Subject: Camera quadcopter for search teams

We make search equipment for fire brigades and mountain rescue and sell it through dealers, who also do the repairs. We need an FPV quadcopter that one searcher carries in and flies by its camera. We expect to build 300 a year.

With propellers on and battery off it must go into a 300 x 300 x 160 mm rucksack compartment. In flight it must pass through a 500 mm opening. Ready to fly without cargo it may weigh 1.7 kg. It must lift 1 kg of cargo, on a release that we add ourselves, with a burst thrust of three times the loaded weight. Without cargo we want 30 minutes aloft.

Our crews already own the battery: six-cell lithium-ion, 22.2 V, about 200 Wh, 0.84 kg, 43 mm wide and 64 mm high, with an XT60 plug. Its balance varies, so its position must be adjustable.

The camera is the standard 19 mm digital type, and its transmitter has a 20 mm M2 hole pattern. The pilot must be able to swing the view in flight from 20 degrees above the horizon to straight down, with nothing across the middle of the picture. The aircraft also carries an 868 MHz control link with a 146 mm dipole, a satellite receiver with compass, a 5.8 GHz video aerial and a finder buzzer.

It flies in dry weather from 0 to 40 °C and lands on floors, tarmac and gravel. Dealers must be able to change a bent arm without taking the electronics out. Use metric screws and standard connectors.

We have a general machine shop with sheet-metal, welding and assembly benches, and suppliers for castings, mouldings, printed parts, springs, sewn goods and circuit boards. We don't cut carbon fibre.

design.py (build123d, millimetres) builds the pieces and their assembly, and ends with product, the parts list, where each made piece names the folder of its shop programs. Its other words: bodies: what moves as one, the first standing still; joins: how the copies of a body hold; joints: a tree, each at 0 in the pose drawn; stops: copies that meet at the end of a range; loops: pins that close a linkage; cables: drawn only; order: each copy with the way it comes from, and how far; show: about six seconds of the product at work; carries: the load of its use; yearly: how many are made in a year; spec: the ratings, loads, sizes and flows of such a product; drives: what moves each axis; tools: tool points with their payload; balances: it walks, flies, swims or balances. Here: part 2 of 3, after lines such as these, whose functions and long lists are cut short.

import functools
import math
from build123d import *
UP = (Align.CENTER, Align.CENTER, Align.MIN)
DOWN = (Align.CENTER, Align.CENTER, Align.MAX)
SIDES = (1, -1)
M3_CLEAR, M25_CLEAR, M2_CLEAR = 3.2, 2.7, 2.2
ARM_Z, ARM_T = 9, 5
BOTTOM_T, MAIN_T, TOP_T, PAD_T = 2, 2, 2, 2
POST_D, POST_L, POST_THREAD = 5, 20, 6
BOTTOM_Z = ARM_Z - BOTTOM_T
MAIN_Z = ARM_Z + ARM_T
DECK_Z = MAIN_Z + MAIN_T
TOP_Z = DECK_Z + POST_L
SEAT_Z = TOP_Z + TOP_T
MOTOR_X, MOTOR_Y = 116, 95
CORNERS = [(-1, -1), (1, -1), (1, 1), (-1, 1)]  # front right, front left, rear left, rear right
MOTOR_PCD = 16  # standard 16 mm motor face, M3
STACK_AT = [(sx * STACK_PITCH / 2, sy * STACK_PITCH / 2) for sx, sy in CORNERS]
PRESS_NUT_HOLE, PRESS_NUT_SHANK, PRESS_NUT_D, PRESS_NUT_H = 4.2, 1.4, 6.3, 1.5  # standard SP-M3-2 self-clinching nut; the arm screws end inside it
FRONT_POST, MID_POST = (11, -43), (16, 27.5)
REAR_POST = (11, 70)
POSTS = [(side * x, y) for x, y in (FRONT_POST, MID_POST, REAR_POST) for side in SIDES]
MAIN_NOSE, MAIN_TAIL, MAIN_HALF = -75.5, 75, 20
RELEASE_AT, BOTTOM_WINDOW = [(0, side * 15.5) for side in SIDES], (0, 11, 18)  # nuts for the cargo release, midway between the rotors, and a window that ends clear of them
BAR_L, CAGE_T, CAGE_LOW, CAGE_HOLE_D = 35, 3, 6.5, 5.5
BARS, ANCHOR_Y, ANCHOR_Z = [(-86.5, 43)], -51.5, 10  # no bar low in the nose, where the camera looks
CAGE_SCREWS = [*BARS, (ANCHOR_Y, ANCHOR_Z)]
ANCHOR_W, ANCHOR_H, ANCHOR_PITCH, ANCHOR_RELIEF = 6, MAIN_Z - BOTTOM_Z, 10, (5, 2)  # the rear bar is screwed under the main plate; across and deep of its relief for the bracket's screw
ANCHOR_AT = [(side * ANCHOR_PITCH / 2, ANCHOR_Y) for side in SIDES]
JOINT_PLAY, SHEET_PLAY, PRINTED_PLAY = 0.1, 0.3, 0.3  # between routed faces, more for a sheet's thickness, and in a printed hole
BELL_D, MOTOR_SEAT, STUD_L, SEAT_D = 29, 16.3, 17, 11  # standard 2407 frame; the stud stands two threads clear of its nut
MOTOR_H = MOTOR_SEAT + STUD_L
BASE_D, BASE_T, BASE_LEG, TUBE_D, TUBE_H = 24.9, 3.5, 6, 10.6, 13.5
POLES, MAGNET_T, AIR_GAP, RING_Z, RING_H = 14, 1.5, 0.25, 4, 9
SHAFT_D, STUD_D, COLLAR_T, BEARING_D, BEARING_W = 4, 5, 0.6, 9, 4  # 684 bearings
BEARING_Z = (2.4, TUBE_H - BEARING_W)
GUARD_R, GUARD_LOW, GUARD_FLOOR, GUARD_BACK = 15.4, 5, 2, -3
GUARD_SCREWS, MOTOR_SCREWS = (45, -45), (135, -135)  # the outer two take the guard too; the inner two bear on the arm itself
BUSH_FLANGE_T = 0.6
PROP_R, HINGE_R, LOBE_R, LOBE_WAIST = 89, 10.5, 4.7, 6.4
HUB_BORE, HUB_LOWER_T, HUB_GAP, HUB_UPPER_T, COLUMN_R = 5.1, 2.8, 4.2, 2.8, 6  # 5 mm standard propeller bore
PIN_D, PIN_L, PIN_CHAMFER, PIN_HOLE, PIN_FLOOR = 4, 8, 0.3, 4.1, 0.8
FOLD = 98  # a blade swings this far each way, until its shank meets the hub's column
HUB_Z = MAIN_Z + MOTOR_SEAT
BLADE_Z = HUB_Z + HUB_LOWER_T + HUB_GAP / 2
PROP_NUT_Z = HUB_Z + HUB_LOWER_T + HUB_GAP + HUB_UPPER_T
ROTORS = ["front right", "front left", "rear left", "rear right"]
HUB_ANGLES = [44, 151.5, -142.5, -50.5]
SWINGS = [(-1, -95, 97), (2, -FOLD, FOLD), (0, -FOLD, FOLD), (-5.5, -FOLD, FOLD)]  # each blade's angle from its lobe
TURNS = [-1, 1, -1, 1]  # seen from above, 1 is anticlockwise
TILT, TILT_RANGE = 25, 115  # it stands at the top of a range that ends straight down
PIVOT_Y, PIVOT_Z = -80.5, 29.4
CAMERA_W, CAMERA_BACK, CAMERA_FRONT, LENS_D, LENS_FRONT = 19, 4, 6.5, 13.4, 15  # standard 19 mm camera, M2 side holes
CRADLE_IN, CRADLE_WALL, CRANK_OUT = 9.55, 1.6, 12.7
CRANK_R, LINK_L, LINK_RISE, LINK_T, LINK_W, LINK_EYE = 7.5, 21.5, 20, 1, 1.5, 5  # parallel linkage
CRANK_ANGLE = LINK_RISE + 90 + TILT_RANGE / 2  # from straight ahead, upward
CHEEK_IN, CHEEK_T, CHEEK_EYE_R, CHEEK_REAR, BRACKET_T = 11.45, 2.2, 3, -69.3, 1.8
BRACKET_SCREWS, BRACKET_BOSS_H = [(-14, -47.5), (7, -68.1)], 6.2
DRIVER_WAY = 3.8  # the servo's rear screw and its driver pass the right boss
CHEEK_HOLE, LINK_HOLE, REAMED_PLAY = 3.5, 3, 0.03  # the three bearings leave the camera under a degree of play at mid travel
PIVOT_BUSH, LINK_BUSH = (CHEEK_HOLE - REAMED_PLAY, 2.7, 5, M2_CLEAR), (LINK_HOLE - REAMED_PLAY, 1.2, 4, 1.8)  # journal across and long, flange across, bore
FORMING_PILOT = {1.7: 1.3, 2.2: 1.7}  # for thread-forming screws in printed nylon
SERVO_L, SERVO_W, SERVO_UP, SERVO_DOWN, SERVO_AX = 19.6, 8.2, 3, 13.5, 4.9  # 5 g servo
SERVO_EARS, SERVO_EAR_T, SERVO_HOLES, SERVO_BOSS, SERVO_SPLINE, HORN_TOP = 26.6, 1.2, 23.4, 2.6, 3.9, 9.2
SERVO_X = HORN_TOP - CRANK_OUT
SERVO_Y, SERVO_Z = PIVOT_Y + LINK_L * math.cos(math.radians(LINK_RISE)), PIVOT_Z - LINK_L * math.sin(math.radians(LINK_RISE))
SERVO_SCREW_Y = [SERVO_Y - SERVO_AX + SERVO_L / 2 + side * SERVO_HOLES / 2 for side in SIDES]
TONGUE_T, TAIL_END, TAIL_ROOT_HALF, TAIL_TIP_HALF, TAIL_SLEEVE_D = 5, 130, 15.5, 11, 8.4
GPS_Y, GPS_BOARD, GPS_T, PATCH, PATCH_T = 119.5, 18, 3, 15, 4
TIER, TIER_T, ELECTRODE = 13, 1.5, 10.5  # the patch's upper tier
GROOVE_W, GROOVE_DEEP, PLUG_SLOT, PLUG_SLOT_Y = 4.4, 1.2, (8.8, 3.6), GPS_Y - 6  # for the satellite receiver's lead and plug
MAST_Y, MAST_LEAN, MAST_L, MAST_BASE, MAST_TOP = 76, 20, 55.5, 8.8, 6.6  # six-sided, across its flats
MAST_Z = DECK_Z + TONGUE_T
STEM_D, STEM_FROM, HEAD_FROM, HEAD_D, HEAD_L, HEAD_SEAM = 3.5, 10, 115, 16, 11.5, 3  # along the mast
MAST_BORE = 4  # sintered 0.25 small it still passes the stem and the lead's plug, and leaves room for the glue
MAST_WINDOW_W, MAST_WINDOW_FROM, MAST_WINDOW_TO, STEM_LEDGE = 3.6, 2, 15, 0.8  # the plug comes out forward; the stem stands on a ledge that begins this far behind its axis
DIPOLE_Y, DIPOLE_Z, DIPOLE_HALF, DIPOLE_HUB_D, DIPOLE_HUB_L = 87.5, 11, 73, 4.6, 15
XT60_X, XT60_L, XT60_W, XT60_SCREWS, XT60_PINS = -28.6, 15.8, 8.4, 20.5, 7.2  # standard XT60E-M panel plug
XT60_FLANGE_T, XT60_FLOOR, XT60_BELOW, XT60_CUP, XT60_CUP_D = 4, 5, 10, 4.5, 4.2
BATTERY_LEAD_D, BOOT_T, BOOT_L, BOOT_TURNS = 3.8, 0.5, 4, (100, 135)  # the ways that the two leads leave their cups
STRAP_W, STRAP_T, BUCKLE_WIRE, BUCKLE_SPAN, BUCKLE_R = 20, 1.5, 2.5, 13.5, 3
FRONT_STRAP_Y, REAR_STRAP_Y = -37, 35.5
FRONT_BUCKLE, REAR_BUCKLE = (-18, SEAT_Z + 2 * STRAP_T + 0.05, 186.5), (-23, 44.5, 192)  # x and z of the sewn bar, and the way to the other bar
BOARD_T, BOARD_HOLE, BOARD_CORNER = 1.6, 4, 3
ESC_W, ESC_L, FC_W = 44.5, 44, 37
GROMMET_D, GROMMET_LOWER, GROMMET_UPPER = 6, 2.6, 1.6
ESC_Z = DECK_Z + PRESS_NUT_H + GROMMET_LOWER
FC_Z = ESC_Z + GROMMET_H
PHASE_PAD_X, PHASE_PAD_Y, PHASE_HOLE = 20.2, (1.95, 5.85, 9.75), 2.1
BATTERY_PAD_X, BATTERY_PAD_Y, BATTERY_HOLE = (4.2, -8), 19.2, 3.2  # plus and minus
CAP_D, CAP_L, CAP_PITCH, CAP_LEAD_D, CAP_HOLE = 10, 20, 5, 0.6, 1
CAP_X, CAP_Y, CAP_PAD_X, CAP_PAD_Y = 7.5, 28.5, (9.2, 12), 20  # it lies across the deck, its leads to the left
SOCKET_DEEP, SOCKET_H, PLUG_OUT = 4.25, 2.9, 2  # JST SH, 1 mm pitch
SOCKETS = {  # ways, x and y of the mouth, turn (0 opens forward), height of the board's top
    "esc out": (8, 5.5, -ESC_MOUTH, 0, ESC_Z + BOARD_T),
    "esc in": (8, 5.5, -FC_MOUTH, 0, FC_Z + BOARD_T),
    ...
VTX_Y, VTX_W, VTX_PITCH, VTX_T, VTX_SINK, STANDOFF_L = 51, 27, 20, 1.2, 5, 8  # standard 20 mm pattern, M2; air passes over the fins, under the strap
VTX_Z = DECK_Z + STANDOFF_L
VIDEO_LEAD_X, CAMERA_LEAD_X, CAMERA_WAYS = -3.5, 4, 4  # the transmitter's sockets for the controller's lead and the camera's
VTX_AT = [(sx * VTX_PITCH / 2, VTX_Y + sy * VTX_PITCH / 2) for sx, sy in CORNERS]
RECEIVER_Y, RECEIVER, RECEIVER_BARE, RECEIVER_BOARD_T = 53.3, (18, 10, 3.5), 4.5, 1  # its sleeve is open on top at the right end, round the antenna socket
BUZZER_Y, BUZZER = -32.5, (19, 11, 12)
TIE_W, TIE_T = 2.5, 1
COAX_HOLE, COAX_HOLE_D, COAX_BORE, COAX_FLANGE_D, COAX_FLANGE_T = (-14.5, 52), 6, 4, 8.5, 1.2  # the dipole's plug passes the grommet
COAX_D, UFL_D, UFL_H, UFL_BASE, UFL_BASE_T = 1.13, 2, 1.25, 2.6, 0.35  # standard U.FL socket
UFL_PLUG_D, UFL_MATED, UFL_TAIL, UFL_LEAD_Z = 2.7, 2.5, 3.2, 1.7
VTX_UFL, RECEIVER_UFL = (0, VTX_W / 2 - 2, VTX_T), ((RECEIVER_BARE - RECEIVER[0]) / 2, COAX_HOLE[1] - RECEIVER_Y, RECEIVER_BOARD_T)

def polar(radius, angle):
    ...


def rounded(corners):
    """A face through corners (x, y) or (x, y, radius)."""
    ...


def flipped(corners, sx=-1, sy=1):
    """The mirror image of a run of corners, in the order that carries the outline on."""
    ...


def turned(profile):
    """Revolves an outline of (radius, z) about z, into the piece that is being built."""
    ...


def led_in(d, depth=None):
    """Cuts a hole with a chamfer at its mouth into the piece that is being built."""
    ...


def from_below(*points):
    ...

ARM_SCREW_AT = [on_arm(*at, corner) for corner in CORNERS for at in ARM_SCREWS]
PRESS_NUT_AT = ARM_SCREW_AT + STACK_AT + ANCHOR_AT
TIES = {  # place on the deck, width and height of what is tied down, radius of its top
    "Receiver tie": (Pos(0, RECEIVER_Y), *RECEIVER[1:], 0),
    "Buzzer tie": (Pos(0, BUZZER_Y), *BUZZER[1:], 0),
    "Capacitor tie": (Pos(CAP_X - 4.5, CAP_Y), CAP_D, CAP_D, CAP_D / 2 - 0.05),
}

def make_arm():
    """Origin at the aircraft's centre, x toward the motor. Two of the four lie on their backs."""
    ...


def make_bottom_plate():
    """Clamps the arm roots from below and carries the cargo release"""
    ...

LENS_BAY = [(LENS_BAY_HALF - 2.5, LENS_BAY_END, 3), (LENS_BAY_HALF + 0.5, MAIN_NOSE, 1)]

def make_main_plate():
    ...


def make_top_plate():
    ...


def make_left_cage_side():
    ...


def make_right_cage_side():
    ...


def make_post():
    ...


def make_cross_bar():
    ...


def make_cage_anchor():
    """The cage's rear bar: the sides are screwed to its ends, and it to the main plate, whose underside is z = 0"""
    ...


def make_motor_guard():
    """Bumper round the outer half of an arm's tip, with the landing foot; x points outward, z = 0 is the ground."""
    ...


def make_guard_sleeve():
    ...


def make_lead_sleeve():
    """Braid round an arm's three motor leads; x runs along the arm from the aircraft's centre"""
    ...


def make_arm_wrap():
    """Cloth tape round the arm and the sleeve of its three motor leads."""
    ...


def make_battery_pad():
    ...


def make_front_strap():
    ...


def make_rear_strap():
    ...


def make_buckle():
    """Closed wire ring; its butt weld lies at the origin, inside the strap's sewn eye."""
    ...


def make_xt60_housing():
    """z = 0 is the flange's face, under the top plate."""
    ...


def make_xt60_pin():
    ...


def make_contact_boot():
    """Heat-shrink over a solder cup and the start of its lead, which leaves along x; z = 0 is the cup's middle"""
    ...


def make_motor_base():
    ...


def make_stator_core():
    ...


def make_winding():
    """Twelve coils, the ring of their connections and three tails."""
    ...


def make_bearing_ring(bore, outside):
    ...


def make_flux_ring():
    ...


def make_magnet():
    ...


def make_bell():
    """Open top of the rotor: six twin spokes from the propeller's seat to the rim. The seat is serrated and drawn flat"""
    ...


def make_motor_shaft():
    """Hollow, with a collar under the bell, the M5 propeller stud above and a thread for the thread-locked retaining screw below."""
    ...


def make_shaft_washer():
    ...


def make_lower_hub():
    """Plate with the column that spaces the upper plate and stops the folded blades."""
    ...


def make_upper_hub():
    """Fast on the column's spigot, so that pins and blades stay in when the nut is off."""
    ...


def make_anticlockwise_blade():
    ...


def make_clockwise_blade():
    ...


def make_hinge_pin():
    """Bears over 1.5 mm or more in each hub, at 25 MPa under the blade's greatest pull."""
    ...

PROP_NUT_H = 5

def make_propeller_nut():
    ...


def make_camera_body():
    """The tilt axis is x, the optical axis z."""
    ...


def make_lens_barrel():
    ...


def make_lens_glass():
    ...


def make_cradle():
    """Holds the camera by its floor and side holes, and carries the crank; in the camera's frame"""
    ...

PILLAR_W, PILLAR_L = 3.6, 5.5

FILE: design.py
def make_camera_bracket():
    """Stands on the main plate round the front posts; carries the servo and the tilt bearings; z = 0 is the deck"""
    out, pivot = CHEEK_IN + CHEEK_T, (PIVOT_Y, PIVOT_Z - DECK_Z)
    half = [*LENS_BAY, (out, MAIN_NOSE), (out, -58, 4), (17, -54, 3), (17, -45, 3), (FRONT_POST[0] + 4, FRONT_POST[1] + 4, 3)]
    with BuildPart() as bracket:
        with BuildSketch():
            add(rounded(half + flipped(half)))
            with Locations(*ANCHOR_AT):  # room for the cage anchor's nuts
                Circle(PRESS_NUT_D / 2 + 0.5, mode=Mode.SUBTRACT)
        extrude(amount=BRACKET_T)
        with BuildSketch(*[Plane.YZ.offset(side * (CHEEK_IN + CHEEK_T / 2)) for side in SIDES]):
            Polygon((MAIN_NOSE, 0), (CHEEK_REAR, 0), (CHEEK_REAR, 4), Vector(pivot) + polar(CHEEK_EYE_R, 35), Vector(pivot) + polar(CHEEK_EYE_R, 210), align=None)
            with Locations(pivot):
                Circle(CHEEK_EYE_R)
        extrude(amount=CHEEK_T / 2, both=True)
        with Locations(*[(SERVO_X, y + side * 0.1) for y, side in zip(SERVO_SCREW_Y, SIDES)]):
            Box(PILLAR_L, PILLAR_W, SERVO_Z - DECK_Z + 2.5, align=(Align.MIN, Align.CENTER, Align.MIN))
        with Locations(*BRACKET_SCREWS):
            Cylinder(2.6, BRACKET_BOSS_H, align=UP)
        with from_below(*BRACKET_SCREWS):
            led_in(FORMING_PILOT[2.2])
        with from_below(*POSTS[:2]):
            led_in(POST_D + PRINTED_PLAY)
        with Locations(*[Plane((side * out, *pivot), z_dir=(side, 0, 0)) for side in SIDES]):
            led_in(CHEEK_HOLE, CHEEK_T + 1)
        with Locations(*[Plane((SERVO_X, y, SERVO_Z - DECK_Z), z_dir=(-1, 0, 0)) for y in SERVO_SCREW_Y]):
            led_in(FORMING_PILOT[1.7], PILLAR_L + 0.5)
        with Locations(Plane((SERVO_X, SERVO_SCREW_Y[0], SERVO_Z - DECK_Z), z_dir=(-1, 0, 0))):
            Cylinder(DRIVER_WAY / 2, BAR_L / 2, align=UP, mode=Mode.SUBTRACT)
    return bracket.part


def make_tilt_link():
    with BuildPart() as link:
        with BuildSketch():
            Rectangle(LINK_L, LINK_W, align=(Align.MIN, Align.CENTER))
            with Locations((0, 0), (LINK_L, 0)):
                Circle(LINK_EYE / 2)
                Circle(LINK_HOLE / 2, mode=Mode.SUBTRACT)
        extrude(amount=LINK_T)
    return link.part


def make_bush(d, length, flange, bore):
    """A screw clamps it to one piece and the other turns on it"""
    with BuildPart() as bush:
        turned([(bore / 2, 0), (d / 2 - 0.1, 0), (d / 2, 0.1), (d / 2, length), (flange / 2, length), (flange / 2, length + BUSH_FLANGE_T), (bore / 2, length + BUSH_FLANGE_T)])
    return bush.part


def make_pivot_bush():
    return make_bush(*PIVOT_BUSH)


def make_link_bush():
    return make_bush(*LINK_BUSH)


def make_servo_case():
    """z is the output's axis; the ears' undersides lie on z = 0 and the long end at -x."""
    middle = SERVO_AX - SERVO_L / 2
    with BuildPart() as case:
        with BuildSketch(Plane.XY.offset(-SERVO_DOWN)), Locations((middle, 0)):
            RectangleRounded(SERVO_L, SERVO_W, 0.5)
        extrude(amount=SERVO_DOWN + SERVO_UP)
        with BuildSketch(), Locations((middle, 0)):
            RectangleRounded(SERVO_EARS, SERVO_W - 2, 0.8)
            with GridLocations(SERVO_HOLES, 0, 2, 1):
                Circle(0.95, mode=Mode.SUBTRACT)
        extrude(amount=SERVO_EAR_T)
        with Locations((0, 0, SERVO_UP)):
            Cylinder(SERVO_W / 2 - 0.2, SERVO_BOSS, align=UP)
            with Locations((-4.5, 0)):
                Cylinder(2, SERVO_BOSS, align=UP)
        with Locations((0, 0, SERVO_UP + SERVO_BOSS)):
            Hole(SERVO_SPLINE / 2 + 0.05, 3)
    return case.part


def make_servo_output():
    with BuildPart() as output:
        with Locations((0, 0, SERVO_UP + SERVO_BOSS - 2.9)):
            Cylinder(SERVO_SPLINE / 2, 5.4, align=UP)
    return output.part


def make_servo_horn():
    """Its arm points along x."""
    low = SERVO_UP + SERVO_BOSS + 0.4
    with BuildPart() as horn:
        with BuildSketch(Plane.XY.offset(low)):
            Circle(3)
            SlotCenterPoint((CRANK_R / 2, 0), (CRANK_R, 0), 4.2)
        extrude(amount=HORN_TOP - low)
        with Locations((0, 0, low)):
            Cylinder(SERVO_SPLINE / 2, 2.1, align=UP, mode=Mode.SUBTRACT)
        with Locations((0, 0, HORN_TOP)):
            Cylinder(1.6, 0.8, align=UP)  # the horn's screw
            with Locations((CRANK_R, 0)):
                Hole(FORMING_PILOT[1.7] / 2)
    return horn.part


# ---------------------------------------------------------------- Tail and radios

MAST_AXIS = Vector(0, math.sin(math.radians(MAST_LEAN)), math.cos(math.radians(MAST_LEAN)))
SADDLE_X, SADDLE_W, SADDLE_H, TIE_WAY = 5.3, 6, 3.3, (3, 1.3)  # the dipole is tied to two saddles


def make_tail_mount():
    """Slides over the rear posts; z = 0 is the deck."""
    mast = Plane((0, MAST_Y, TONGUE_T), (1, 0, 0), MAST_AXIS)
    half = [(TAIL_ROOT_HALF, REAR_POST[1] - TAIL_SLEEVE_D / 2 - 0.3, 4.4), (TAIL_ROOT_HALF, 86, 30), (TAIL_TIP_HALF, 112, 30), (TAIL_TIP_HALF + 0.5, TAIL_END, 2)]
    with BuildPart() as mount:
        with BuildSketch():
            add(rounded(half + flipped(half)))
        extrude(amount=TONGUE_T)
        fillet(mount.edges().group_by(Axis.Z)[-1], 0.8)
        with Locations(*POSTS[4:]):
            Cylinder(TAIL_SLEEVE_D / 2, POST_L, align=UP)
        with from_below(*POSTS[4:]):
            led_in(POST_D + PRINTED_PLAY)
        for along, flats in ((-2.5, MAST_BASE), (MAST_L, MAST_TOP)):
            with BuildSketch(mast.offset(along)):
                RegularPolygon(flats / 2, 6, major_radius=False)
        loft()
        with BuildSketch(Plane.YZ):  # gusset behind the mast
            Polygon((MAST_Y + 3, TONGUE_T - 1), (MAST_Y + 19, TONGUE_T - 1), (MAST_Y + 9.5, TONGUE_T + 19), align=None)
        extrude(amount=1.2, both=True)
        with Locations(mast.offset(MAST_L)):
            led_in(MAST_BORE, MAST_L - STEM_FROM)
        with BuildSketch(Plane(mast.from_local_coords((0, STEM_LEDGE, MAST_WINDOW_FROM)), (1, 0, 0), -mast.y_dir)):  # window for the antenna's lead and its plug
            RectangleRounded(MAST_WINDOW_W, MAST_WINDOW_TO - MAST_WINDOW_FROM, 1, align=(Align.CENTER, Align.MIN))
        extrude(amount=MAST_BASE, mode=Mode.SUBTRACT)
        with Locations(*[(side * SADDLE_X, DIPOLE_Y) for side in SIDES]):
            Box(SADDLE_W, DIPOLE_HUB_D, SADDLE_H, align=DOWN)
            Box(TIE_WAY[0], DIPOLE_HUB_D, TIE_WAY[1], align=DOWN, mode=Mode.SUBTRACT)
            with Locations((0, 0, DIPOLE_Z - DECK_Z)):
                Cylinder(DIPOLE_HUB_D / 2, SADDLE_W, rotation=(0, 90, 0), mode=Mode.SUBTRACT)
        with Locations((0, GPS_Y, TONGUE_T)):
            Box(GPS_BOARD + PRINTED_PLAY, GPS_BOARD + PRINTED_PLAY, GPS_T, align=DOWN, mode=Mode.SUBTRACT)
        with Locations((0, PLUG_SLOT_Y)):
            Box(*PLUG_SLOT, TONGUE_T, align=UP, mode=Mode.SUBTRACT)
            Box(GROOVE_W, TAIL_END, GROOVE_DEEP, align=(Align.CENTER, Align.MAX, Align.MIN), mode=Mode.SUBTRACT)
    return mount.part


def make_gps_board():
    with BuildPart() as board:
        with BuildSketch():
            RectangleRounded(GPS_BOARD, GPS_BOARD, 1)
        extrude(amount=GPS_T)
    return board.part


def make_gps_patch():
    with BuildPart() as patch:
        with BuildSketch():
            RectangleRounded(PATCH, PATCH, 1.5)
        extrude(amount=PATCH_T)
        chamfer(patch.edges().group_by(Axis.Z)[-1], 0.3)
        with BuildSketch(Plane.XY.offset(PATCH_T)):
            RectangleRounded(TIER, TIER, 1)
        extrude(amount=TIER_T)
        chamfer(patch.edges().group_by(Axis.Z)[-1], 0.3)
    return patch.part


def make_gps_electrode():
    with BuildPart() as electrode:
        Box(ELECTRODE, ELECTRODE, 0.2, align=UP)
        with Locations((0, 1, 0)):
            Cylinder(1, 0.6, align=UP)  # feed pin
    return electrode.part


def make_antenna_stem():
    with BuildPart() as stem:
        with Locations((0, 0, STEM_FROM)):
            Cylinder(STEM_D / 2, HEAD_FROM - STEM_FROM, align=UP)
    return stem.part


def make_antenna_head():
    r, top = HEAD_D / 2, HEAD_FROM + HEAD_L
    with BuildPart() as head:
        seam = [(r, HEAD_FROM + HEAD_SEAM - 0.3), (r - 0.3, HEAD_FROM + HEAD_SEAM), (r, HEAD_FROM + HEAD_SEAM + 0.3)]  # between the cap and its base
        turned([(STEM_D / 2, HEAD_FROM), (STEM_D / 2, HEAD_FROM - 5), (3, HEAD_FROM - 5, 0.4), (3, HEAD_FROM - 0.2), (r, HEAD_FROM - 0.2, 1.6), *seam, (r, top, 1.6), (r - 3, top), (r - 3.3, top - 0.3), (0, top - 0.3), (0, HEAD_FROM)])
    return head.part


def make_dipole():
    """868 MHz T antenna along z, its feed toward +y."""
    half = [(DIPOLE_HUB_D / 2, DIPOLE_HUB_L / 2), (0.8, DIPOLE_HUB_L / 2 + 4), (0.8, DIPOLE_HALF - 13), (1.5, DIPOLE_HALF - 13, 0.4), (1.5, DIPOLE_HALF, 1.2), (0, DIPOLE_HALF)]
    with BuildPart() as dipole:
        turned(flipped(half, 1, -1) + half)
        Cylinder(1.7, 7, rotation=(-90, 0, 0), align=UP)
    return dipole.part


def make_coax_socket():
    """U.FL, standing on its board."""
    with BuildPart() as socket:
        Box(UFL_BASE, UFL_BASE, UFL_BASE_T, align=UP)
        Cylinder(UFL_D / 2, UFL_H, align=UP)
    return socket.part


def make_coax_plug():
    """U.FL, pressed down on its socket; z = 0 is the board, and the lead leaves along x"""
    with BuildPart() as plug:
        turned([(UFL_D / 2 - 0.02, UFL_BASE_T), (UFL_PLUG_D / 2, UFL_BASE_T), (UFL_PLUG_D / 2, UFL_MATED, 0.3), (0, UFL_MATED), (0, UFL_H + 0.1), (UFL_D / 2 - 0.02, UFL_H + 0.1)])
        with BuildSketch(Plane.YZ.offset(UFL_D / 2 + 0.05)), Locations((0, UFL_LEAD_Z)):
            RectangleRounded(1.5, 1.5, 0.5)
        extrude(amount=UFL_TAIL - UFL_D / 2 - 0.05)
    return plug.part


def make_video_board():
    with BuildPart() as board:
        with BuildSketch():
            RectangleRounded(VTX_W, VTX_W, 2)
            with GridLocations(VTX_PITCH, VTX_PITCH, 2, 2):
                Circle(M2_CLEAR / 2, mode=Mode.SUBTRACT)
        extrude(amount=VTX_T)
        for x, ways in ((VIDEO_LEAD_X, SOCKETS["video"][0]), (CAMERA_LEAD_X, CAMERA_WAYS)):  # sockets for the controller's lead and the camera's
            with Locations((x, -VTX_W / 2 + 1.5, VTX_T)):
                Box(ways + 2, 3, 2.4, align=UP)
        with Locations(VTX_UFL):  # open to a finger from above
            add(make_coax_socket())
    return board.part


def make_video_heat_sink():
    with BuildPart() as sink:
        with BuildSketch():
            Rectangle(VTX_PITCH - 5.4, VTX_W - 8)
            Rectangle(VTX_W - 1, VTX_PITCH - 5.4)
        extrude(amount=VTX_SINK)
        with Locations((0, 0, VTX_SINK)), GridLocations(2.4, 0, 10, 1):
            Box(1.4, VTX_W, VTX_SINK - 1, align=DOWN, mode=Mode.SUBTRACT)
    return sink.part


def make_receiver():
    with BuildPart() as receiver:
        Box(*RECEIVER, align=UP)
        fillet(receiver.edges().filter_by(Axis.X), 0.8)
        with Locations((RECEIVER_UFL[0], 0, RECEIVER_BOARD_T)):
            Box(RECEIVER_BARE, *RECEIVER[1:], align=UP, mode=Mode.SUBTRACT)
        with Locations(RECEIVER_UFL):
            add(make_coax_socket())
    return receiver.part


def make_buzzer():
    with BuildPart() as buzzer:
        Box(*BUZZER, align=UP)
        fillet(buzzer.edges().filter_by(Axis.X), 1)
        with Locations(Plane((BUZZER[0] / 2, 0, BUZZER[2] / 2), z_dir=(1, 0, 0))):
            CounterBoreHole(1, 4, 0.4, 3)  # sound port
    return buzzer.part


def make_tie(width, height, crown=0, heel=0):
    """Cable tie round a bundle that stands on z = 0, with its head below; crown and heel round the bundle's top and bottom."""
    def loop(grow):
        half = [(width / 2 + grow, -grow, heel + grow), (width / 2 + grow, height + grow, crown + grow)]
        return Plane.YZ * rounded(half + flipped(half))

    with BuildPart() as tie:
        extrude(loop(TIE_T), TIE_W / 2, both=True)
        extrude(loop(0), TIE_W / 2, both=True, mode=Mode.SUBTRACT)
        Box(4.7, 5, 3.6, align=DOWN)
    return tie.part


# ---------------------------------------------------------------- Controller stack


def make_board(width, length):
    with BuildPart() as board:
        with BuildSketch():
            RectangleRounded(width, length, BOARD_CORNER)
            with Locations(*STACK_AT):
                Circle(BOARD_HOLE / 2, mode=Mode.SUBTRACT)
        extrude(amount=BOARD_T)
    return board.part


def make_speed_controller():
    with BuildPart() as board:
        add(make_board(ESC_W, ESC_L))
        with Locations(*[(sx * PHASE_PAD_X, sy * y) for sx, sy in CORNERS for y in PHASE_PAD_Y]):
            Hole(PHASE_HOLE / 2)
        with Locations(*[(x, BATTERY_PAD_Y) for x in BATTERY_PAD_X]):
            Hole(BATTERY_HOLE / 2)
        with Locations(*[(x, CAP_PAD_Y) for x in CAP_PAD_X]):
            Hole(CAP_HOLE / 2)
    return board.part


def make_flight_controller():
    return make_board(FC_W, FC_W)


def make_grommet(across, neck, bore, lower, panel, upper):
    r, top = across / 2, lower + panel + upper
    with BuildPart() as grommet:
        turned([(bore / 2, 0), (r, 0, 0.4), (r, lower), (neck / 2, lower), (neck / 2, lower + panel), (r, lower + panel), (r, top, 0.4), (bore / 2, top)])
    return grommet.part


def make_capacitor():
    """Along -x, lying on the deck; its two leads turn forward, rise over the board's edge and are bent down into it."""
    r, reach = CAP_D / 2, CAP_PAD_Y - CAP_Y
    rise = ESC_Z + BOARD_T + CAP_LEAD_D - DECK_Z - r
    with BuildPart() as capacitor:
        with BuildSketch():
            add(rounded([(0, 0), (0, r, 0.6), (-1.8, r), (-2.4, r - 0.4), (-3, r), (-CAP_L, r, 0.6), (-CAP_L, 0)]))
        revolve(axis=Axis.X)
        for y, pad in zip((-CAP_PITCH / 2, CAP_PITCH / 2), CAP_PAD_X):
            x = pad - CAP_X
            with BuildLine() as wire:
                FilletPolyline((-1, y, 0), (x, y, 0), (x, reach + 3, rise), (x, reach, rise), (x, reach, rise - BOARD_T - 1), radius=CAP_LEAD_D)
            with BuildSketch(Plane((-1, y, 0), z_dir=(1, 0, 0))):
                Circle(CAP_LEAD_D / 2)
            sweep(path=wire.wire())
    return capacitor.part


def plug_tongue(ways, tight=0.0):
    """The section that a plug and its socket share, with the key rib that stops it going in upside down."""
    with BuildSketch(Plane.XZ) as tongue:
        with Locations((0, SOCKET_H / 2)):
            Rectangle(ways + 0.4 + tight, 1.7 + tight)
        with Locations((0, SOCKET_H / 2 + 0.55)):
            Rectangle(ways + 1.1, 0.6)
    return tongue.sketch


def make_socket(ways):
    """The mouth lies at y = 0 and opens to -y."""
    with BuildPart() as socket:
        Box(ways + 2, SOCKET_DEEP, SOCKET_H, align=(Align.CENTER, Align.MIN, Align.MIN))
        extrude(plug_tongue(ways), 3, (0, 1, 0), mode=Mode.SUBTRACT)
    return socket.part


def make_plug(ways):
    with BuildPart() as plug:
        with Locations((0, 0, SOCKET_H / 2)):
            Box(ways + 2, PLUG_OUT, SOCKET_H - 0.4, align=(Align.CENTER, Align.MAX, Align.CENTER))
        extrude(plug_tongue(ways, 0.04), 3, (0, 1, 0))
    return plug.part


# ---------------------------------------------------------------- Fasteners

BUTTON_HEADS = {2.5: (4.7, 1.4, 1.5), 3: (5.7, 1.65, 2)}  # ISO 7380: across, high, key
PAN_HEADS = {1.7: (3.2, 1.4), 2: (4, 1.6), 2.2: (4.2, 1.8)}  # across, high


def make_button_screw(d, length):
    across, high, key = BUTTON_HEADS[d]
    with BuildPart() as screw:
        with BuildSketch(Plane.XZ):
            with BuildLine():
                Polyline((0.65 * key, high), (0, high), (0, -length), (0.38 * d, -length), (d / 2, 0.12 * d - length), (d / 2, 0), (across / 2, 0), (across / 2, 0.25))
                RadiusArc((across / 2, 0.25), (0.65 * key, high), -0.55 * across)
            make_face()
        revolve(axis=Axis.Z)
        with BuildSketch(Plane.XY.offset(high)):
            RegularPolygon(key / 2, 6, major_radius=False)
        extrude(amount=-0.65 * high, mode=Mode.SUBTRACT)
    return screw.part


def make_pan_screw(d, length, pointed=False):
    across, high = PAN_HEADS[d]
    tip, taper = (0.1 * d, 0.8 * d) if pointed else (0.38 * d, 0.12 * d)
    with BuildPart() as screw:
        turned([(0, -length), (tip, -length), (d / 2, taper - length), (d / 2, 0), (across / 2, 0), (across / 2, high, 0.55 * high), (0, high)])
        with Locations((0, 0, high)), PolarLocations(0, 2, 0, 180):
            Box(d, 0.25 * d, 0.6 * high, align=DOWN, mode=Mode.SUBTRACT)
    return screw.part


def make_hexagon(flats, high, thread):
    with BuildPart() as hexagon:
        Cylinder(0.58 * flats, high, align=UP)
        chamfer(hexagon.edges().filter_by(GeomType.CIRCLE), 0.07 * flats)
        with BuildSketch():
            RegularPolygon(flats / 2, 6, major_radius=False)
        extrude(amount=high, mode=Mode.INTERSECT)
        Hole(thread / 2)
    return hexagon.part


def make_lock_nut():
    """ISO 10511 M3, with its nylon collar."""
    with BuildPart() as nut:
        add(make_hexagon(5.5, 2.4, 3))
        turned([(0, 1), (2.6, 1), (2.6, 4, 0.5), (0, 4)])
        Hole(1.5)
    return nut.part


def make_press_nut():
    """Its serrated ring drives the plate's metal into a groove round the shank, which is drawn plain"""
    with BuildPart() as nut:
        Cylinder(PRESS_NUT_D / 2, PRESS_NUT_H, align=UP)
        Cylinder(PRESS_NUT_HOLE / 2, PRESS_NUT_SHANK, align=DOWN)
        Hole(1.5)
    return nut.part


# ---------------------------------------------------------------- Places

OVER = Rot(180, 0, 0)
ARM_HEADINGS = [math.degrees(math.atan2(sy * MOTOR_Y, sx * MOTOR_X)) for sx, sy in CORNERS]
AXLES = [(sx * MOTOR_X, sy * MOTOR_Y) for sx, sy in CORNERS]
TIPS = [Pos(*axle) * Rot(0, 0, heading) for axle, heading in zip(AXLES, ARM_HEADINGS)]
STATORS = [Pos(0, 0, MAIN_Z) * tip for tip in TIPS]
BELLS = [Pos(*axle, MAIN_Z) * Rot(0, 0, angle) for axle, angle in zip(AXLES, HUB_ANGLES)]
HINGES = [[Pos(*axle) * Rot(0, 0, angle + 120 * k) * Pos(HINGE_R, 0) for k in range(3)] for axle, angle in zip(AXLES, HUB_ANGLES)]
CAMERA = Pos(0, PIVOT_Y, PIVOT_Z) * Rot(90 - TILT, 0, 0)
SERVO = Plane((SERVO_X, SERVO_Y, SERVO_Z), (0, -1, 0), (-1, 0, 0)).location
MAST = Plane((0, MAST_Y, MAST_Z), (1, 0, 0), MAST_AXIS).location
CRANK = polar(CRANK_R, 180 - CRANK_ANGLE)
CRANK_PIN, HORN_PIN = ((y + CRANK.X, z + CRANK.Y) for y, z in ((PIVOT_Y, PIVOT_Z), (SERVO_Y, SERVO_Z)))
LINK_X = CRANK_OUT + LINK_BUSH[1] / 2
CUP_Z = TOP_Z - XT60_BELOW - XT60_CUP / 2
CUPS = [Vector(XT60_X, side * XT60_PINS / 2, CUP_Z) for side in SIDES]
GUARD_SEATS = [tip * Pos(polar(MOTOR_PCD / 2, angle)) for tip in TIPS for angle in GUARD_SCREWS]
VIDEO_PLUG, DIPOLE_PLUG = Pos(0, VTX_Y, VTX_Z) * Pos(VTX_UFL) * Rot(0, 0, 90), Pos(0, RECEIVER_Y, DECK_Z) * Pos(RECEIVER_UFL) * Rot(0, 0, 180)


def facing(side, x, y, z):
    """A place whose z points out to one side of the aircraft."""
    return Plane((side * x, y, z), (0, -1, 0), (side, 0, 0)).location


def blade_places(turn):
    return [Pos(0, 0, BLADE_Z) * hinge * Rot(0, 0, swing) for hinges, swings, way in zip(HINGES, SWINGS, TURNS) if way == turn for hinge, swing in zip(hinges, swings)]


def socket_places(ways):
    return [Pos(x, y, z) * Rot(0, 0, turn) for count, x, y, turn, z in SOCKETS.values() if count == ways]


def buckle_place(buckle, y):
    return Pos(buckle[0], y + STRAP_W / 2, buckle[1]) * Rot(0, -buckle[2], 0)


if __name__ == "__main__":
    arm, wrap, guard, post, bar, buckle = make_arm(), make_arm_wrap(), make_motor_guard(), make_post(), make_cross_bar(), make_buckle()
    base, core, winding, bell, ring, magnet = make_motor_base(), make_stator_core(), make_winding(), make_bell(), make_flux_ring(), make_magnet()
    shaft, washer, inner, outer = make_motor_shaft(), make_shaft_washer(), make_bearing_ring(SHAFT_D, 5.6), make_bearing_ring(5.8, BEARING_D)

    lower_hub, upper_hub, pin, prop_nut = make_lower_hub(), make_upper_hub(), make_hinge_pin(), make_propeller_nut()
    bush, link_bush, contact, press_nut = make_pivot_bush(), make_link_bush(), make_xt60_pin(), make_press_nut()
    sleeve, boot, braid, coax_plug = make_guard_sleeve(), make_contact_boot(), make_lead_sleeve(), make_coax_plug()
    grommet = make_grommet(GROMMET_D, BOARD_HOLE, 3, GROMMET_LOWER, BOARD_T, GROMMET_UPPER)
    coax_grommet = make_grommet(COAX_FLANGE_D, COAX_HOLE_D, COAX_BORE, COAX_FLANGE_T, MAIN_T, COAX_FLANGE_T)
    ties = {name: Pos(0, 0, MAIN_Z) * place * make_tie(width, MAIN_T + height, crown) for name, (place, width, height, crown) in TIES.items()}
    dipole_tie = make_tie(DIPOLE_HUB_D, DECK_Z - TIE_WAY[1] - DIPOLE_Z + DIPOLE_HUB_D / 2, heel=DIPOLE_HUB_D / 2 - 0.05)
    m3 = {length: make_button_screw(3, length) for length in (6, 8, 10, 28)}
    m25, m2_short, m2_long = make_button_screw(2.5, 6), make_pan_screw(2, 5), make_pan_screw(2, 8)
    small_former, large_former = make_pan_screw(1.7, 6.5, True), make_pan_screw(2.2, 8, True)
    nut, standoff = make_lock_nut(), make_hexagon(4, STANDOFF_L, 2)
    sockets, plugs = ({ways: make(ways) for ways in (3, 4, 5, 6, 8)} for make in (make_socket, make_plug))
    assembly = Compound(children=[
        Pos(0, 0, MAIN_Z) * make_main_plate(),  # Main plate-1
        Pos(0, 0, BOTTOM_Z) * make_bottom_plate(),  # Bottom plate-1
        Pos(0, 0, TOP_Z) * make_top_plate(),  # Top plate-1
        *[Rot(0, 0, heading) * (Pos(0, 0, ARM_Z) if sx == sy else Pos(0, 0, MAIN_Z) * OVER) * arm for (sx, sy), heading in zip(CORNERS, ARM_HEADINGS)],  # Arm
        *[Rot(0, 0, heading) * Pos(0, 0, ARM_Z) * wrap for heading in ARM_HEADINGS],  # Arm wrap
        *[Rot(0, 0, heading) * braid for heading in ARM_HEADINGS],  # Lead sleeve
        *[place * press_nut for place in [Pos(*at, DECK_Z) for at in PRESS_NUT_AT] + [Pos(*at, ARM_Z) for at in RELEASE_AT]],  # Press nut
        *[Pos(*at, BOTTOM_Z) * OVER * m3[10] for at in ARM_SCREW_AT],  # Arm screw
        *[Pos(*at, BOTTOM_Z) * OVER * m3[28] for at in STACK_AT],  # Stack screw
        *[Pos(*at, DECK_Z) * post for at in POSTS],  # Post
        *[place * m3[6] for place in [Pos(*at, MAIN_Z) * OVER for at in POSTS] + [Pos(*at, SEAT_Z) for at in POSTS]],  # Post screw
        Plane((BAR_L / 2 + CAGE_T, 0, 0), (0, -1, 0), (-1, 0, 0)).location * make_left_cage_side(),  # Left cage side-1
        Plane((-BAR_L / 2 - CAGE_T, 0, 0), (0, 1, 0), (1, 0, 0)).location * make_right_cage_side(),  # Right cage side-1
        *[facing(1, -BAR_L / 2, y, z) * bar for y, z in BARS],  # Cross bar
        Pos(0, ANCHOR_Y, MAIN_Z) * make_cage_anchor(),  # Cage anchor-1
        *[Pos(*at, MAIN_Z - ANCHOR_H) * OVER * m3[10] for at in ANCHOR_AT],  # Anchor screw
        *[facing(side, BAR_L / 2 + CAGE_T, y, z) * m3[8] for side in SIDES for y, z in CAGE_SCREWS],  # Cage screw
        Pos(0, 0, SEAT_Z) * make_battery_pad(),  # Battery pad-1
        Pos(0, FRONT_STRAP_Y, 0) * make_front_strap(),  # Front strap-1
        Pos(0, REAR_STRAP_Y, 0) * make_rear_strap(),  # Rear strap-1
        *[place * buckle for place in (buckle_place(FRONT_BUCKLE, FRONT_STRAP_Y), buckle_place(REAR_BUCKLE, REAR_STRAP_Y))],  # Buckle
        Pos(XT60_X, 0, TOP_Z) * make_xt60_housing(),  # Battery socket-1
        *[Pos(XT60_X, side * XT60_PINS / 2, TOP_Z) * contact for side in SIDES],  # Battery contact
        *[Pos(cup) * Rot(0, 0, turn) * boot for cup, turn in zip(CUPS, BOOT_TURNS)],  # Contact boot
        *[Pos(XT60_X, side * XT60_SCREWS / 2, SEAT_Z) * m25 for side in SIDES],  # Socket screw
        *[tip * guard for tip in TIPS],  # Motor guard
        *[seat * Pos(0, 0, ARM_Z) * OVER * sleeve for seat in GUARD_SEATS],  # Guard sleeve
        *[seat * Pos(0, 0, ARM_Z - GUARD_FLOOR) * OVER * m3[10] for seat in GUARD_SEATS],  # Guard screw
        *[tip * Pos(polar(MOTOR_PCD / 2, angle)) * Pos(0, 0, ARM_Z) * OVER * m3[8] for tip in TIPS for angle in MOTOR_SCREWS],  # Motor screw
        *[place * base for place in STATORS],  # Motor base
        *[place * core for place in STATORS],  # Motor stator
        *[place * winding for place in STATORS],  # Motor winding
        *[place * Pos(0, 0, z) * outer for place in STATORS for z in BEARING_Z],  # Motor bearing outer ring
        *[place * Pos(0, 0, z) * inner for place in BELLS for z in BEARING_Z],  # Motor bearing inner ring
        *[place * shaft for place in BELLS],  # Motor shaft
        *[place * bell for place in BELLS],  # Motor bell
        *[place * ring for place in BELLS],  # Motor flux ring
        *[place * Rot(0, 0, 360 * k / POLES) * magnet for place in BELLS for k in range(POLES)],  # Motor magnet
        *[place * Pos(0, 0, BEARING_Z[0]) * washer for place in BELLS],  # Motor shaft washer
        *[place * Pos(0, 0, BEARING_Z[0] - 0.5) * OVER * m25 for place in BELLS],  # Motor shaft screw
        *[place * Pos(0, 0, MOTOR_SEAT) * lower_hub for place in BELLS],  # Lower hub
        *[place * Pos(0, 0, MOTOR_SEAT + HUB_LOWER_T + HUB_GAP) * upper_hub for place in BELLS],  # Upper hub
        *[Pos(0, 0, HUB_Z + PIN_FLOOR) * hinge * pin for hinges in HINGES for hinge in hinges],  # Hinge pin
        *[place * make_clockwise_blade() for place in blade_places(-1)],  # Clockwise blade
        *[place * make_anticlockwise_blade() for place in blade_places(1)],  # Anticlockwise blade
        *[Pos(*axle, PROP_NUT_Z) * prop_nut for axle in AXLES],  # Propeller nut
        Pos(0, 0, DECK_Z) * make_camera_bracket(),  # Camera bracket-1
        *[Pos(*at, MAIN_Z) * OVER * large_former for at in BRACKET_SCREWS],  # Bracket screw
        CAMERA * make_camera_body(),  # Camera-1
        CAMERA * make_lens_barrel(),  # Camera lens barrel-1
        CAMERA * make_lens_glass(),  # Camera lens-1
        CAMERA * make_cradle(),  # Cradle-1
        *[facing(side, CRADLE_IN + CRADLE_WALL, PIVOT_Y, PIVOT_Z) * bush for side in SIDES],  # Pivot bush
        *[facing(side, CRADLE_IN + CRADLE_WALL + PIVOT_BUSH[1] + BUSH_FLANGE_T, PIVOT_Y, PIVOT_Z) * m2_long for side in SIDES],  # Camera screw
        SERVO * make_servo_case(),  # Servo case-1
        SERVO * make_servo_output(),  # Servo output-1
        SERVO * Rot(0, 0, CRANK_ANGLE) * make_servo_horn(),  # Servo horn-1
        *[facing(-1, SERVO_EAR_T - SERVO_X, y, SERVO_Z) * small_former for y in SERVO_SCREW_Y],  # Servo screw
        facing(-1, LINK_X - LINK_T / 2, *HORN_PIN) * Rot(0, 0, LINK_RISE) * make_tilt_link(),  # Tilt link-1
        *[facing(-1, CRANK_OUT, *at) * link_bush for at in (CRANK_PIN, HORN_PIN)],  # Link bush
        *[facing(-1, CRANK_OUT + LINK_BUSH[1] + BUSH_FLANGE_T, *at) * small_former for at in (CRANK_PIN, HORN_PIN)],  # Link screw
        Pos(0, 0, DECK_Z) * make_tail_mount(),  # Tail mount-1
        Pos(0, GPS_Y, MAST_Z - GPS_T) * make_gps_board(),  # Satellite receiver-1
        Pos(0, GPS_Y, MAST_Z) * make_gps_patch(),  # Satellite patch-1
        Pos(0, GPS_Y, MAST_Z + PATCH_T + TIER_T) * make_gps_electrode(),  # Satellite patch electrode-1
        MAST * make_antenna_stem(),  # Video antenna stem-1
        MAST * make_antenna_head(),  # Video antenna head-1
        Plane((0, DIPOLE_Y, DIPOLE_Z), (0, 0, 1), (1, 0, 0)).location * make_dipole(),  # Dipole-1
        *[Pos(side * SADDLE_X, DIPOLE_Y, DIPOLE_Z - DIPOLE_HUB_D / 2) * dipole_tie for side in SIDES],  # Dipole tie
        *[Pos(*at, DECK_Z) * standoff for at in VTX_AT],  # Standoff
        *[place * m2_short for place in [Pos(*at, MAIN_Z) * OVER for at in VTX_AT] + [Pos(*at, VTX_Z + VTX_T) for at in VTX_AT]],  # Standoff screw
        Pos(0, VTX_Y, VTX_Z) * make_video_board(),  # Video transmitter-1
        Pos(0, VTX_Y, VTX_Z + VTX_T) * make_video_heat_sink(),  # Video heat sink-1
        Pos(0, RECEIVER_Y, DECK_Z) * make_receiver(),  # Control receiver-1
        *[place * coax_plug for place in (DIPOLE_PLUG, VIDEO_PLUG)],  # Antenna plug
        ties["Receiver tie"],  # Receiver tie-1
        Pos(*COAX_HOLE, MAIN_Z - COAX_FLANGE_T) * coax_grommet,  # Coax grommet-1
        Pos(0, BUZZER_Y, DECK_Z) * make_buzzer(),  # Buzzer-1
        ties["Buzzer tie"],  # Buzzer tie-1
        Pos(0, 0, ESC_Z) * make_speed_controller(),  # Speed controller-1
        Pos(0, 0, FC_Z) * make_flight_controller(),  # Flight controller-1
        *[Pos(*at, z - GROMMET_LOWER) * grommet for z in (ESC_Z, FC_Z) for at in STACK_AT],  # Grommet
        *[Pos(*at, FC_Z + BOARD_T + GROMMET_UPPER) * nut for at in STACK_AT],  # Stack nut
        Pos(CAP_X, CAP_Y, DECK_Z + CAP_D / 2) * make_capacitor(),  # Capacitor-1
        ties["Capacitor tie"],  # Capacitor tie-1
        *[place * sockets[3] for place in socket_places(3)],  # Three way socket
        *[place * sockets[4] for place in socket_places(4)],  # Four way socket
        *[place * sockets[5] for place in socket_places(5)],  # Five way socket
        *[place * sockets[6] for place in socket_places(6)],  # Six way socket
        *[place * sockets[8] for place in socket_places(8)],  # Eight way socket
        *[place * plugs[3] for place in socket_places(3)],  # Three way plug
        *[place * plugs[4] for place in socket_places(4)],  # Four way plug
        *[place * plugs[5] for place in socket_places(5)],  # Five way plug
        *[place * plugs[6] for place in socket_places(6)],  # Six way plug
        *[place * plugs[8] for place in socket_places(8)],  # Eight way plug
    ])


# ---------------------------------------------------------------- Product


def copies(name, *numbers):
    return [f"{name}-{number}" for number in numbers]


def share(name, rotor, each):
    """The copies of a piece that belong to one rotor."""
    return copies(name, *range(rotor * each + 1, rotor * each + each + 1))


def blade_copy(rotor, k):
    return f"{'Anticlockwise' if TURNS[rotor] > 0 else 'Clockwise'} blade-{rotor // 2 * 3 + k + 1}"


def thread(d, pitch, start, end, male=False):
    return {"male": male, "d": d, "pitch": pitch, "from": list(start), "to": list(end)}


def made(folder, material, finish, **more):
    return {"folder": folder, "material": material, "finish": finish, **more}


def bought(name, material, finish, grams, **more):
    return {"bought": name, "material": material, "finish": finish, "grams": grams, **more}


FRAME_PLATE = ("aluminium 7075-T6", "#1d1d20 anodised")
MOTOR = "brushless outrunner motor 2407, 1300 KV, 0.09 ohm, 25.2 V, 35 A, shaft 5"  # the stock frame, wound to order for a 7-inch propeller on six cells
PROPELLER = "folding propeller 7 x 4 inch, three blades, 5 mm bore, balanced"  # the aircraft's consumable, sold in sets of two of each hand
CAMERA_UNIT = "digital HD FPV camera 19 x 19, fed by its transmitter"
SERVO_UNIT = "hobby servo sub-micro 5 g, 5 V, 0.08 N m"
XT60 = "XT60E-M panel battery connector, 60 A"
GPS = "GNSS receiver with compass 18 x 18, 5 V 0.25 W"
ANTENNA = "5.8 GHz circular polarised antenna, long stem, U.FL lead"
VTX = "digital HD video transmitter 5.8 GHz, 20 x 20, 10 V 5 W"
WAYS = {3: "Three", 4: "Four", 5: "Five", 6: "Six", 8: "Eight"}
ROTOR_PARTS = {"Motor shaft": 1, "Motor bell": 1, "Motor flux ring": 1, "Motor magnet": POLES, "Motor bearing inner ring": 2, "Motor shaft washer": 1, "Motor shaft screw": 1}
STATOR_PARTS = {"Motor base": 1, "Motor stator": 1, "Motor winding": 1, "Motor bearing outer ring": 2}
HUB_PARTS = {"Lower hub": 1, "Upper hub": 1, "Hinge pin": 3}
PILLAR_THREADS = {length: [thread(3, 0.5, (0, 0, 0), (0, 0, POST_THREAD)), thread(3, 0.5, (0, 0, length), (0, 0, length - POST_THREAD))] for length in (POST_L, BAR_L)}

pieces = {
    "Main plate": made("main_plate", *FRAME_PLATE),
    "Bottom plate": made("bottom_plate", *FRAME_PLATE),
    "Top plate": made("top_plate", *FRAME_PLATE),
    "Arm": made("arm", *FRAME_PLATE),
    "Left cage side": made("left_cage_side", "phenolic laminate", "#242427 plastic"),
    "Right cage side": made("right_cage_side", "phenolic laminate", "#242427 plastic"),
    "Post": made("post", "aluminium 7075-T6", "black anodised", threads=PILLAR_THREADS[POST_L]),
    "Cross bar": made("cross_bar", "aluminium 7075-T6", "#383833 anodised", threads=PILLAR_THREADS[BAR_L]),
    "Cage anchor": made("cage_anchor", "aluminium 7075-T6", "black anodised",
                        threads=[thread(3, 0.5, *[(side * x, 0, ANCHOR_Z - MAIN_Z) for x in (BAR_L / 2, BAR_L / 2 - POST_THREAD)]) for side in SIDES]),
    "Battery pad": made("battery_pad", "rubber EPDM", "black rubber"),
    "Front strap": made("front_strap", "fabric", "#1c1b20 fabric"),
    "Rear strap": made("rear_strap", "fabric", "#1c1b20 fabric"),
    "Motor guard": made("motor_guard", "TPU", "black plastic"),
    "Guard sleeve": made("guard_sleeve", "brass C360", "brass"),
    "Camera bracket": made("camera_bracket", "PA12", "black plastic"),
    "Cradle": made("cradle", "PA12", "black plastic"),
    "Tilt link": made("tilt_link", "stainless steel 304", "stainless steel"),
    "Pivot bush": made("pivot_bush", "brass C360", "brass"),
    "Link bush": made("link_bush", "brass C360", "brass"),
    "Tail mount": made("tail_mount", "PA12", "black plastic"),
    "Speed controller": made("speed_controller", "FR4", "black"),
    "Flight controller": made("flight_controller", "FR4", "black"),
    "Motor base": bought(MOTOR, "aluminium 7075", "black anodised", 3, threads=[thread(3, 0.5, polar(MOTOR_PCD / 2, 45 + 90 * k), polar(MOTOR_PCD / 2, 45 + 90 * k) + Vector(0, 0, BASE_T)) for k in range(4)]),
    "Motor stator": bought(MOTOR, "silicon steel laminations", "dark grey steel", 9.8),
    "Motor winding": bought(MOTOR, "enamelled copper", "#86361c paint", 8.2),
    "Motor bearing outer ring": bought(MOTOR, "bearing steel", "steel", 0.7),
    "Motor bearing inner ring": bought(MOTOR, "bearing steel", "steel", 0.3),
    "Motor shaft": bought(MOTOR, "titanium", "steel", 1.7, threads=[thread(STUD_D, 0.8, (0, 0, MOTOR_SEAT), (0, 0, MOTOR_H), True), thread(2.5, 0.45, (0, 0, BEARING_Z[0]), (0, 0, BEARING_Z[0] + 7))]),
    "Motor bell": bought(MOTOR, "aluminium 7075", "black anodised", 3.2),
    "Motor flux ring": bought(MOTOR, "steel", "blackened steel", 4.8),
    "Motor magnet": bought(MOTOR, "neodymium N52H", "nickel", 0.37),
    "Motor shaft washer": bought(MOTOR, "brass", "brass", 0.1),
    "Motor shaft screw": bought(MOTOR, "steel", "blackened steel", 0.35, threads=[thread(2.5, 0.45, (0, 0, 0), (0, 0, -6), True)]),
    "Lower hub": bought(PROPELLER, "PA6-GF30", "black plastic", 1.8),
    "Upper hub": bought(PROPELLER, "PA6-GF30", "black plastic", 1.35),
    "Hinge pin": bought(PROPELLER, "stainless steel 420", "stainless steel", 0.8),
    "Clockwise blade": bought(PROPELLER, "PC", "#625952 clear plastic", 1.57),
    "Anticlockwise blade": bought(PROPELLER, "PC", "#625952 clear plastic", 1.57),
    "Propeller nut": bought("flanged nylon-insert locknut M5, low, self-locking", "aluminium 7075", "black anodised", 0.6, threads=[thread(STUD_D, 0.8, (0, 0, 0), (0, 0, PROP_NUT_H))]),
    "Arm wrap": bought("polyester cloth harness tape, wound on", "fabric", "#19191b fabric", 0.7, flexible=True),
    "Lead sleeve": bought("braided polyester sleeving 6 mm, hot-cut to length", "fabric", "#19191b fabric", 0.3, flexible=True),
    "Buckle": bought("welded rectangular ring for 20 mm webbing, wire 2.5", "stainless steel 304", "stainless steel", 2.8),
    "Press nut": bought("self-clinching nut SP-M3-2, hardened stainless, for sheet to 90 HRB", "stainless steel", "stainless steel", 0.35, threads=[thread(3, 0.5, (0, 0, -PRESS_NUT_SHANK), (0, 0, PRESS_NUT_H))]),
    # Screws in metal threads go in with medium threadlocker, which the joins don't list
    "Arm screw": {"bought": "ISO7380 M3x10"},
    "Anchor screw": {"bought": "ISO7380 M3x10"},
    "Stack screw": {"bought": "ISO7380 M3x28"},
    "Post screw": {"bought": "ISO7380 M3x6", "finish": "stainless steel"},
    "Cage screw": {"bought": "ISO7380 M3x8", "finish": "stainless steel"},
    "Motor screw": {"bought": "ISO7380 M3x8"},
    "Guard screw": {"bought": "ISO7380 M3x10"},
    "Socket screw": {"bought": "ISO7380 M2.5x6", "finish": "stainless steel"},
    "Bracket screw": {"bought": "TAPPING 2.2x8"},
    "Standoff screw": {"bought": "ISO7045 M2x5"},
    "Camera screw": {"bought": "ISO7045 M2x8"},
    "Servo screw": {"bought": "TAPPING 1.7x6.5"},
    "Link screw": {"bought": "TAPPING 1.7x6.5"},
    "Stack nut": {"bought": "ISO10511 M3"},
    "Standoff": bought("hexagon standoff M2 x 8, female-female, 4 across flats, aluminium", "aluminium", "black anodised", 0.25, threads=[thread(2, 0.4, (0, 0, 0), (0, 0, STANDOFF_L))]),
    "Grommet": bought("silicone damping grommet M3 for a 4 mm board hole", "silicone", "yellow rubber", 0.1),
    "Battery socket": bought(XT60, "PA66", "#e8a21c plastic", 2.2, threads=[thread(2.5, 0.45, (0, side * XT60_SCREWS / 2, 0), (0, side * XT60_SCREWS / 2, -XT60_FLANGE_T)) for side in SIDES]),
    "Battery contact": bought(XT60, "brass, gold plated", "gold", 1.1),
    "Contact boot": bought("glue-lined heat-shrink boot, right-angled, for a 12 AWG lead", "polyolefin", "black rubber", 0.1, flexible=True),
    "Capacitor": bought("low-ESR electrolytic capacitor 1000 uF 35 V, 10 x 20", "aluminium", "black plastic", 2.6),
    "Camera": bought(CAMERA_UNIT, "aluminium and electronics", "black plastic", 4.5, threads=[thread(2, 0.4, (side * CAMERA_W / 2, 0, 0), (side * (CAMERA_W / 2 - 3.8), 0, 0)) for side in SIDES]),
    "Camera lens barrel": bought(CAMERA_UNIT, "aluminium", "#38383c plastic", 3.4),
    "Camera lens": bought(CAMERA_UNIT, "glass", "#15121c plastic", 0.1),
    "Servo case": bought(SERVO_UNIT, "PA6", "black plastic", 4.4),
    "Servo output": bought(SERVO_UNIT, "brass", "brass", 0.4),
    "Servo horn": bought(SERVO_UNIT, "POM", "black plastic", 0.2),
    "Satellite receiver": bought(GPS, "FR4 and tinplate", "black plastic", 2.2),
    "Satellite patch": bought(GPS, "ceramic", "#c79355 plastic", 5.8),
    "Satellite patch electrode": bought(GPS, "silver", "#cfcac0 plastic", 0.2),
    "Video antenna stem": bought(ANTENNA, "sleeved semi-rigid coax", "black plastic", 5),
    "Video antenna head": bought(ANTENNA, "PC", "#3a3638 plastic", 3),
    "Dipole": bought("868 MHz T dipole antenna, U.FL lead", "sheathed steel wire", "black plastic", 3.4),
    "Antenna plug": bought("U.FL plug for 1.13 mm coax, as crimped on its antenna's lead", "phosphor bronze, gold plated", "gold", 0.04),
    "Video transmitter": bought(VTX, "FR4 and electronics", "black plastic", 6),
    "Video heat sink": bought(VTX, "aluminium", "grey anodised", 3.4),
    "Control receiver": bought("long-range control receiver 868 MHz, 5 V 0.5 W, sleeved", "FR4 and electronics", "#26303a plastic", 1.5),
    "Buzzer": bought("finder buzzer 100 dB with its own protected cell, 5 V 0.5 W", "ABS and electronics", "black plastic", 2.7),
    "Receiver tie": bought("cable tie 2.5 x 100, black nylon, round the receiver", "PA66", "black plastic", 0.2, flexible=True),
    "Buzzer tie": bought("cable tie 2.5 x 100, black nylon, round the buzzer", "PA66", "black plastic", 0.3, flexible=True),
    "Capacitor tie": bought("cable tie 2.5 x 100, black nylon, round the capacitor", "PA66", "black plastic", 0.2, flexible=True),
    "Dipole tie": bought("cable tie 2.5 x 100, black nylon, round the dipole", "PA66", "black plastic", 0.15, flexible=True),
    "Coax grommet": bought("open rubber grommet for a 6 mm hole in a 2 mm panel, bore 4", "rubber", "black rubber", 0.1),
    **{f"{word} way socket": bought(f"JST SH board socket SM0{ways}B-SRSS", "PA9T", "white plastic", 0.02 * ways) for ways, word in WAYS.items()},
    **{f"{word} way plug": bought(f"JST SH keyed plug SHR-0{ways}V", "PBT", "white plastic", 0.01 * ways) for ways, word in WAYS.items()},
}


def parts_of(rotor, *kinds):
    return [copy for kind in kinds for name, each in kind.items() for copy in share(name, rotor, each)]


def connector(name, part):
    ways = SOCKETS[name][0]
    return f"{WAYS[ways]} way {part}-{[key for key, row in SOCKETS.items() if row[0] == ways].index(name) + 1}"


BLADES = [(rotor, k, f"{ROTORS[rotor]} blade {k + 1}") for rotor in range(4) for k in range(3)]
CAMERA_PARTS = ["Camera-1", "Camera lens barrel-1", "Camera lens-1"]
SERVO_PARTS = ["Servo case-1", "Servo output-1", "Servo horn-1"]

bodies = {
    "frame": ["Main plate-1"],
    **{f"{name} rotor": parts_of(rotor, ROTOR_PARTS, HUB_PARTS, {"Propeller nut": 1}) for rotor, name in enumerate(ROTORS)},
    **{name: [blade_copy(rotor, k)] for rotor, k, name in BLADES},
    "camera": [*CAMERA_PARTS, "Cradle-1", *copies("Pivot bush", 1, 2), *copies("Camera screw", 1, 2), "Link bush-1", "Link screw-1"],
    "horn": [*SERVO_PARTS[1:], "Link bush-2", "Link screw-2"],
    "link": ["Tilt link-1"],
}

joints = [
    *[{"name": f"{name} rotor", "type": "hinge", "on": "frame", "moves": f"{name} rotor", "at": [*axle, MAIN_Z + TUBE_H / 2], "axis": [0, 0, turn]} for name, axle, turn in zip(ROTORS, AXLES, TURNS)],
    *[{"name": name, "type": "hinge", "on": f"{ROTORS[rotor]} rotor", "moves": name, "at": [HINGES[rotor][k].position.X, HINGES[rotor][k].position.Y, BLADE_Z], "axis": [0, 0, 1],
       "range": [-FOLD - SWINGS[rotor][k], FOLD - SWINGS[rotor][k]], **({} if k else {"after": {f"{ROTORS[rotor]} blade {n + 1}": -SWINGS[rotor][n] for n in (1, 2)}})} for rotor, k, name in BLADES],
    {"name": "camera tilt", "type": "hinge", "on": "frame", "moves": "camera", "at": [0, PIVOT_Y, PIVOT_Z], "axis": [1, 0, 0], "range": [0, TILT_RANGE]},
    {"name": "servo horn", "type": "hinge", "on": "frame", "moves": "horn", "at": [SERVO_X - SERVO_UP - SERVO_BOSS, SERVO_Y, SERVO_Z], "axis": [1, 0, 0]},
    {"name": "link", "type": "hinge", "on": "camera", "moves": "link", "at": [-LINK_X, *CRANK_PIN], "axis": [1, 0, 0]},
]


def put(names, way=(0, 0, 1), travel=40):
    return {"put": [names] if isinstance(names, str) else names, "from": list(way), "travel": travel}


BELOW, LEFT, RIGHT = (0, 0, -1), (1, 0, 0), (-1, 0, 0)


def propeller(rotor):
    unit = parts_of(rotor, HUB_PARTS) + [blade_copy(rotor, k) for k in range(3)]
    return [put(unit, travel=25), put(share("Propeller nut", rotor, 1), travel=15)]


def plugging(name):
    return put(connector(name, "plug"), polar(1, SOCKETS[name][3] - 90), 3.5)


def board_with(group, board, names, first_grommet, *more):
    return {"group": group, "steps": [{"put": [board]}, put([connector(name, "socket") for name in names], travel=5), put(copies("Grommet", *range(first_grommet, first_grommet + 4)), BELOW, 8), *more]}


FC_SOCKETS, PRESS_NUTS = list(SOCKETS)[1:], share("Press nut", 0, len(PRESS_NUT_AT))
RELEASE_NUTS = copies("Press nut", *[len(PRESS_NUTS) + n for n in (1, 2)])  # left empty for the release's own screws
order = [
    {"put": ["Main plate-1"]},
    put(PRESS_NUTS, travel=5),
    put("Coax grommet-1", travel=6),
    put(share("Post", 0, 6)),
    put(share("Post screw", 0, 6), BELOW, 10),
    {"group": "camera", "steps": [{"put": ["Cradle-1"]}, put(CAMERA_PARTS, (0, math.sin(math.radians(TILT)), math.cos(math.radians(TILT))), 25)]},
    {"group": "tilt unit", "steps": [
        {"put": ["Camera bracket-1"]},
        put(SERVO_PARTS, travel=20),
        put(copies("Servo screw", 1, 2), RIGHT, 20),
        put("@camera", travel=25),
        put("Pivot bush-1", LEFT, 6), put("Pivot bush-2", RIGHT, 6),
        put("Camera screw-1", LEFT, 10), put("Camera screw-2", RIGHT, 10),
        put("Tilt link-1", RIGHT, 8),
        put(copies("Link bush", 1, 2), RIGHT, 6),
        put(copies("Link screw", 1, 2), RIGHT, 8),
    ]},
    put("@tilt unit"),
    put(copies("Bracket screw", 1, 2), BELOW, 10),
    put("Cage anchor-1", BELOW, 10),
    put(copies("Anchor screw", 1, 2), BELOW, 15),
    put("Right cage side-1", RIGHT, 5),
    put("Cross bar-1", LEFT),
    put(share("Cage screw", 1, 2), RIGHT, 10),
    put("Left cage side-1", LEFT, 5),
    put(share("Cage screw", 0, 2), LEFT, 10),
    # The arms follow the cage, because the front ones lie in line with its rear screws
    *[put(arm, BELOW, 10) for arm in share("Arm", 0, 4)],
    {"group": "bottom deck", "steps": [{"put": ["Bottom plate-1"]}, put(RELEASE_NUTS, travel=5)]},
    put("@bottom deck", BELOW, 10),
    put(share("Arm screw", 0, 8), BELOW, 15),
    put(share("Stack screw", 0, 4), BELOW, 35),
    *[put(parts_of(rotor, STATOR_PARTS, ROTOR_PARTS), travel=10) for rotor in range(4)],
    put(share("Motor screw", 0, 8), BELOW, 15),
    put(share("Motor guard", 0, 4), BELOW, 15),
    put(share("Guard sleeve", 0, 8), BELOW, 10),
    put(share("Guard screw", 0, 8), BELOW, 15),
    {"put": share("Lead sleeve", 0, 4), "in_place": "threaded"},  # over the motor leads' free ends
    # On the bench the battery leads are soldered to the socket's cups and to the bare board, before the capacitor; the socket then hangs on them until the top plate comes
    board_with("speed controller", "Speed controller-1", ["esc out"], 1,
               put(["Battery socket-1", *copies("Battery contact", 1, 2)], RIGHT, 10), put(copies("Contact boot", 1, 2), BELOW, 8), put("Capacitor-1", travel=10)),
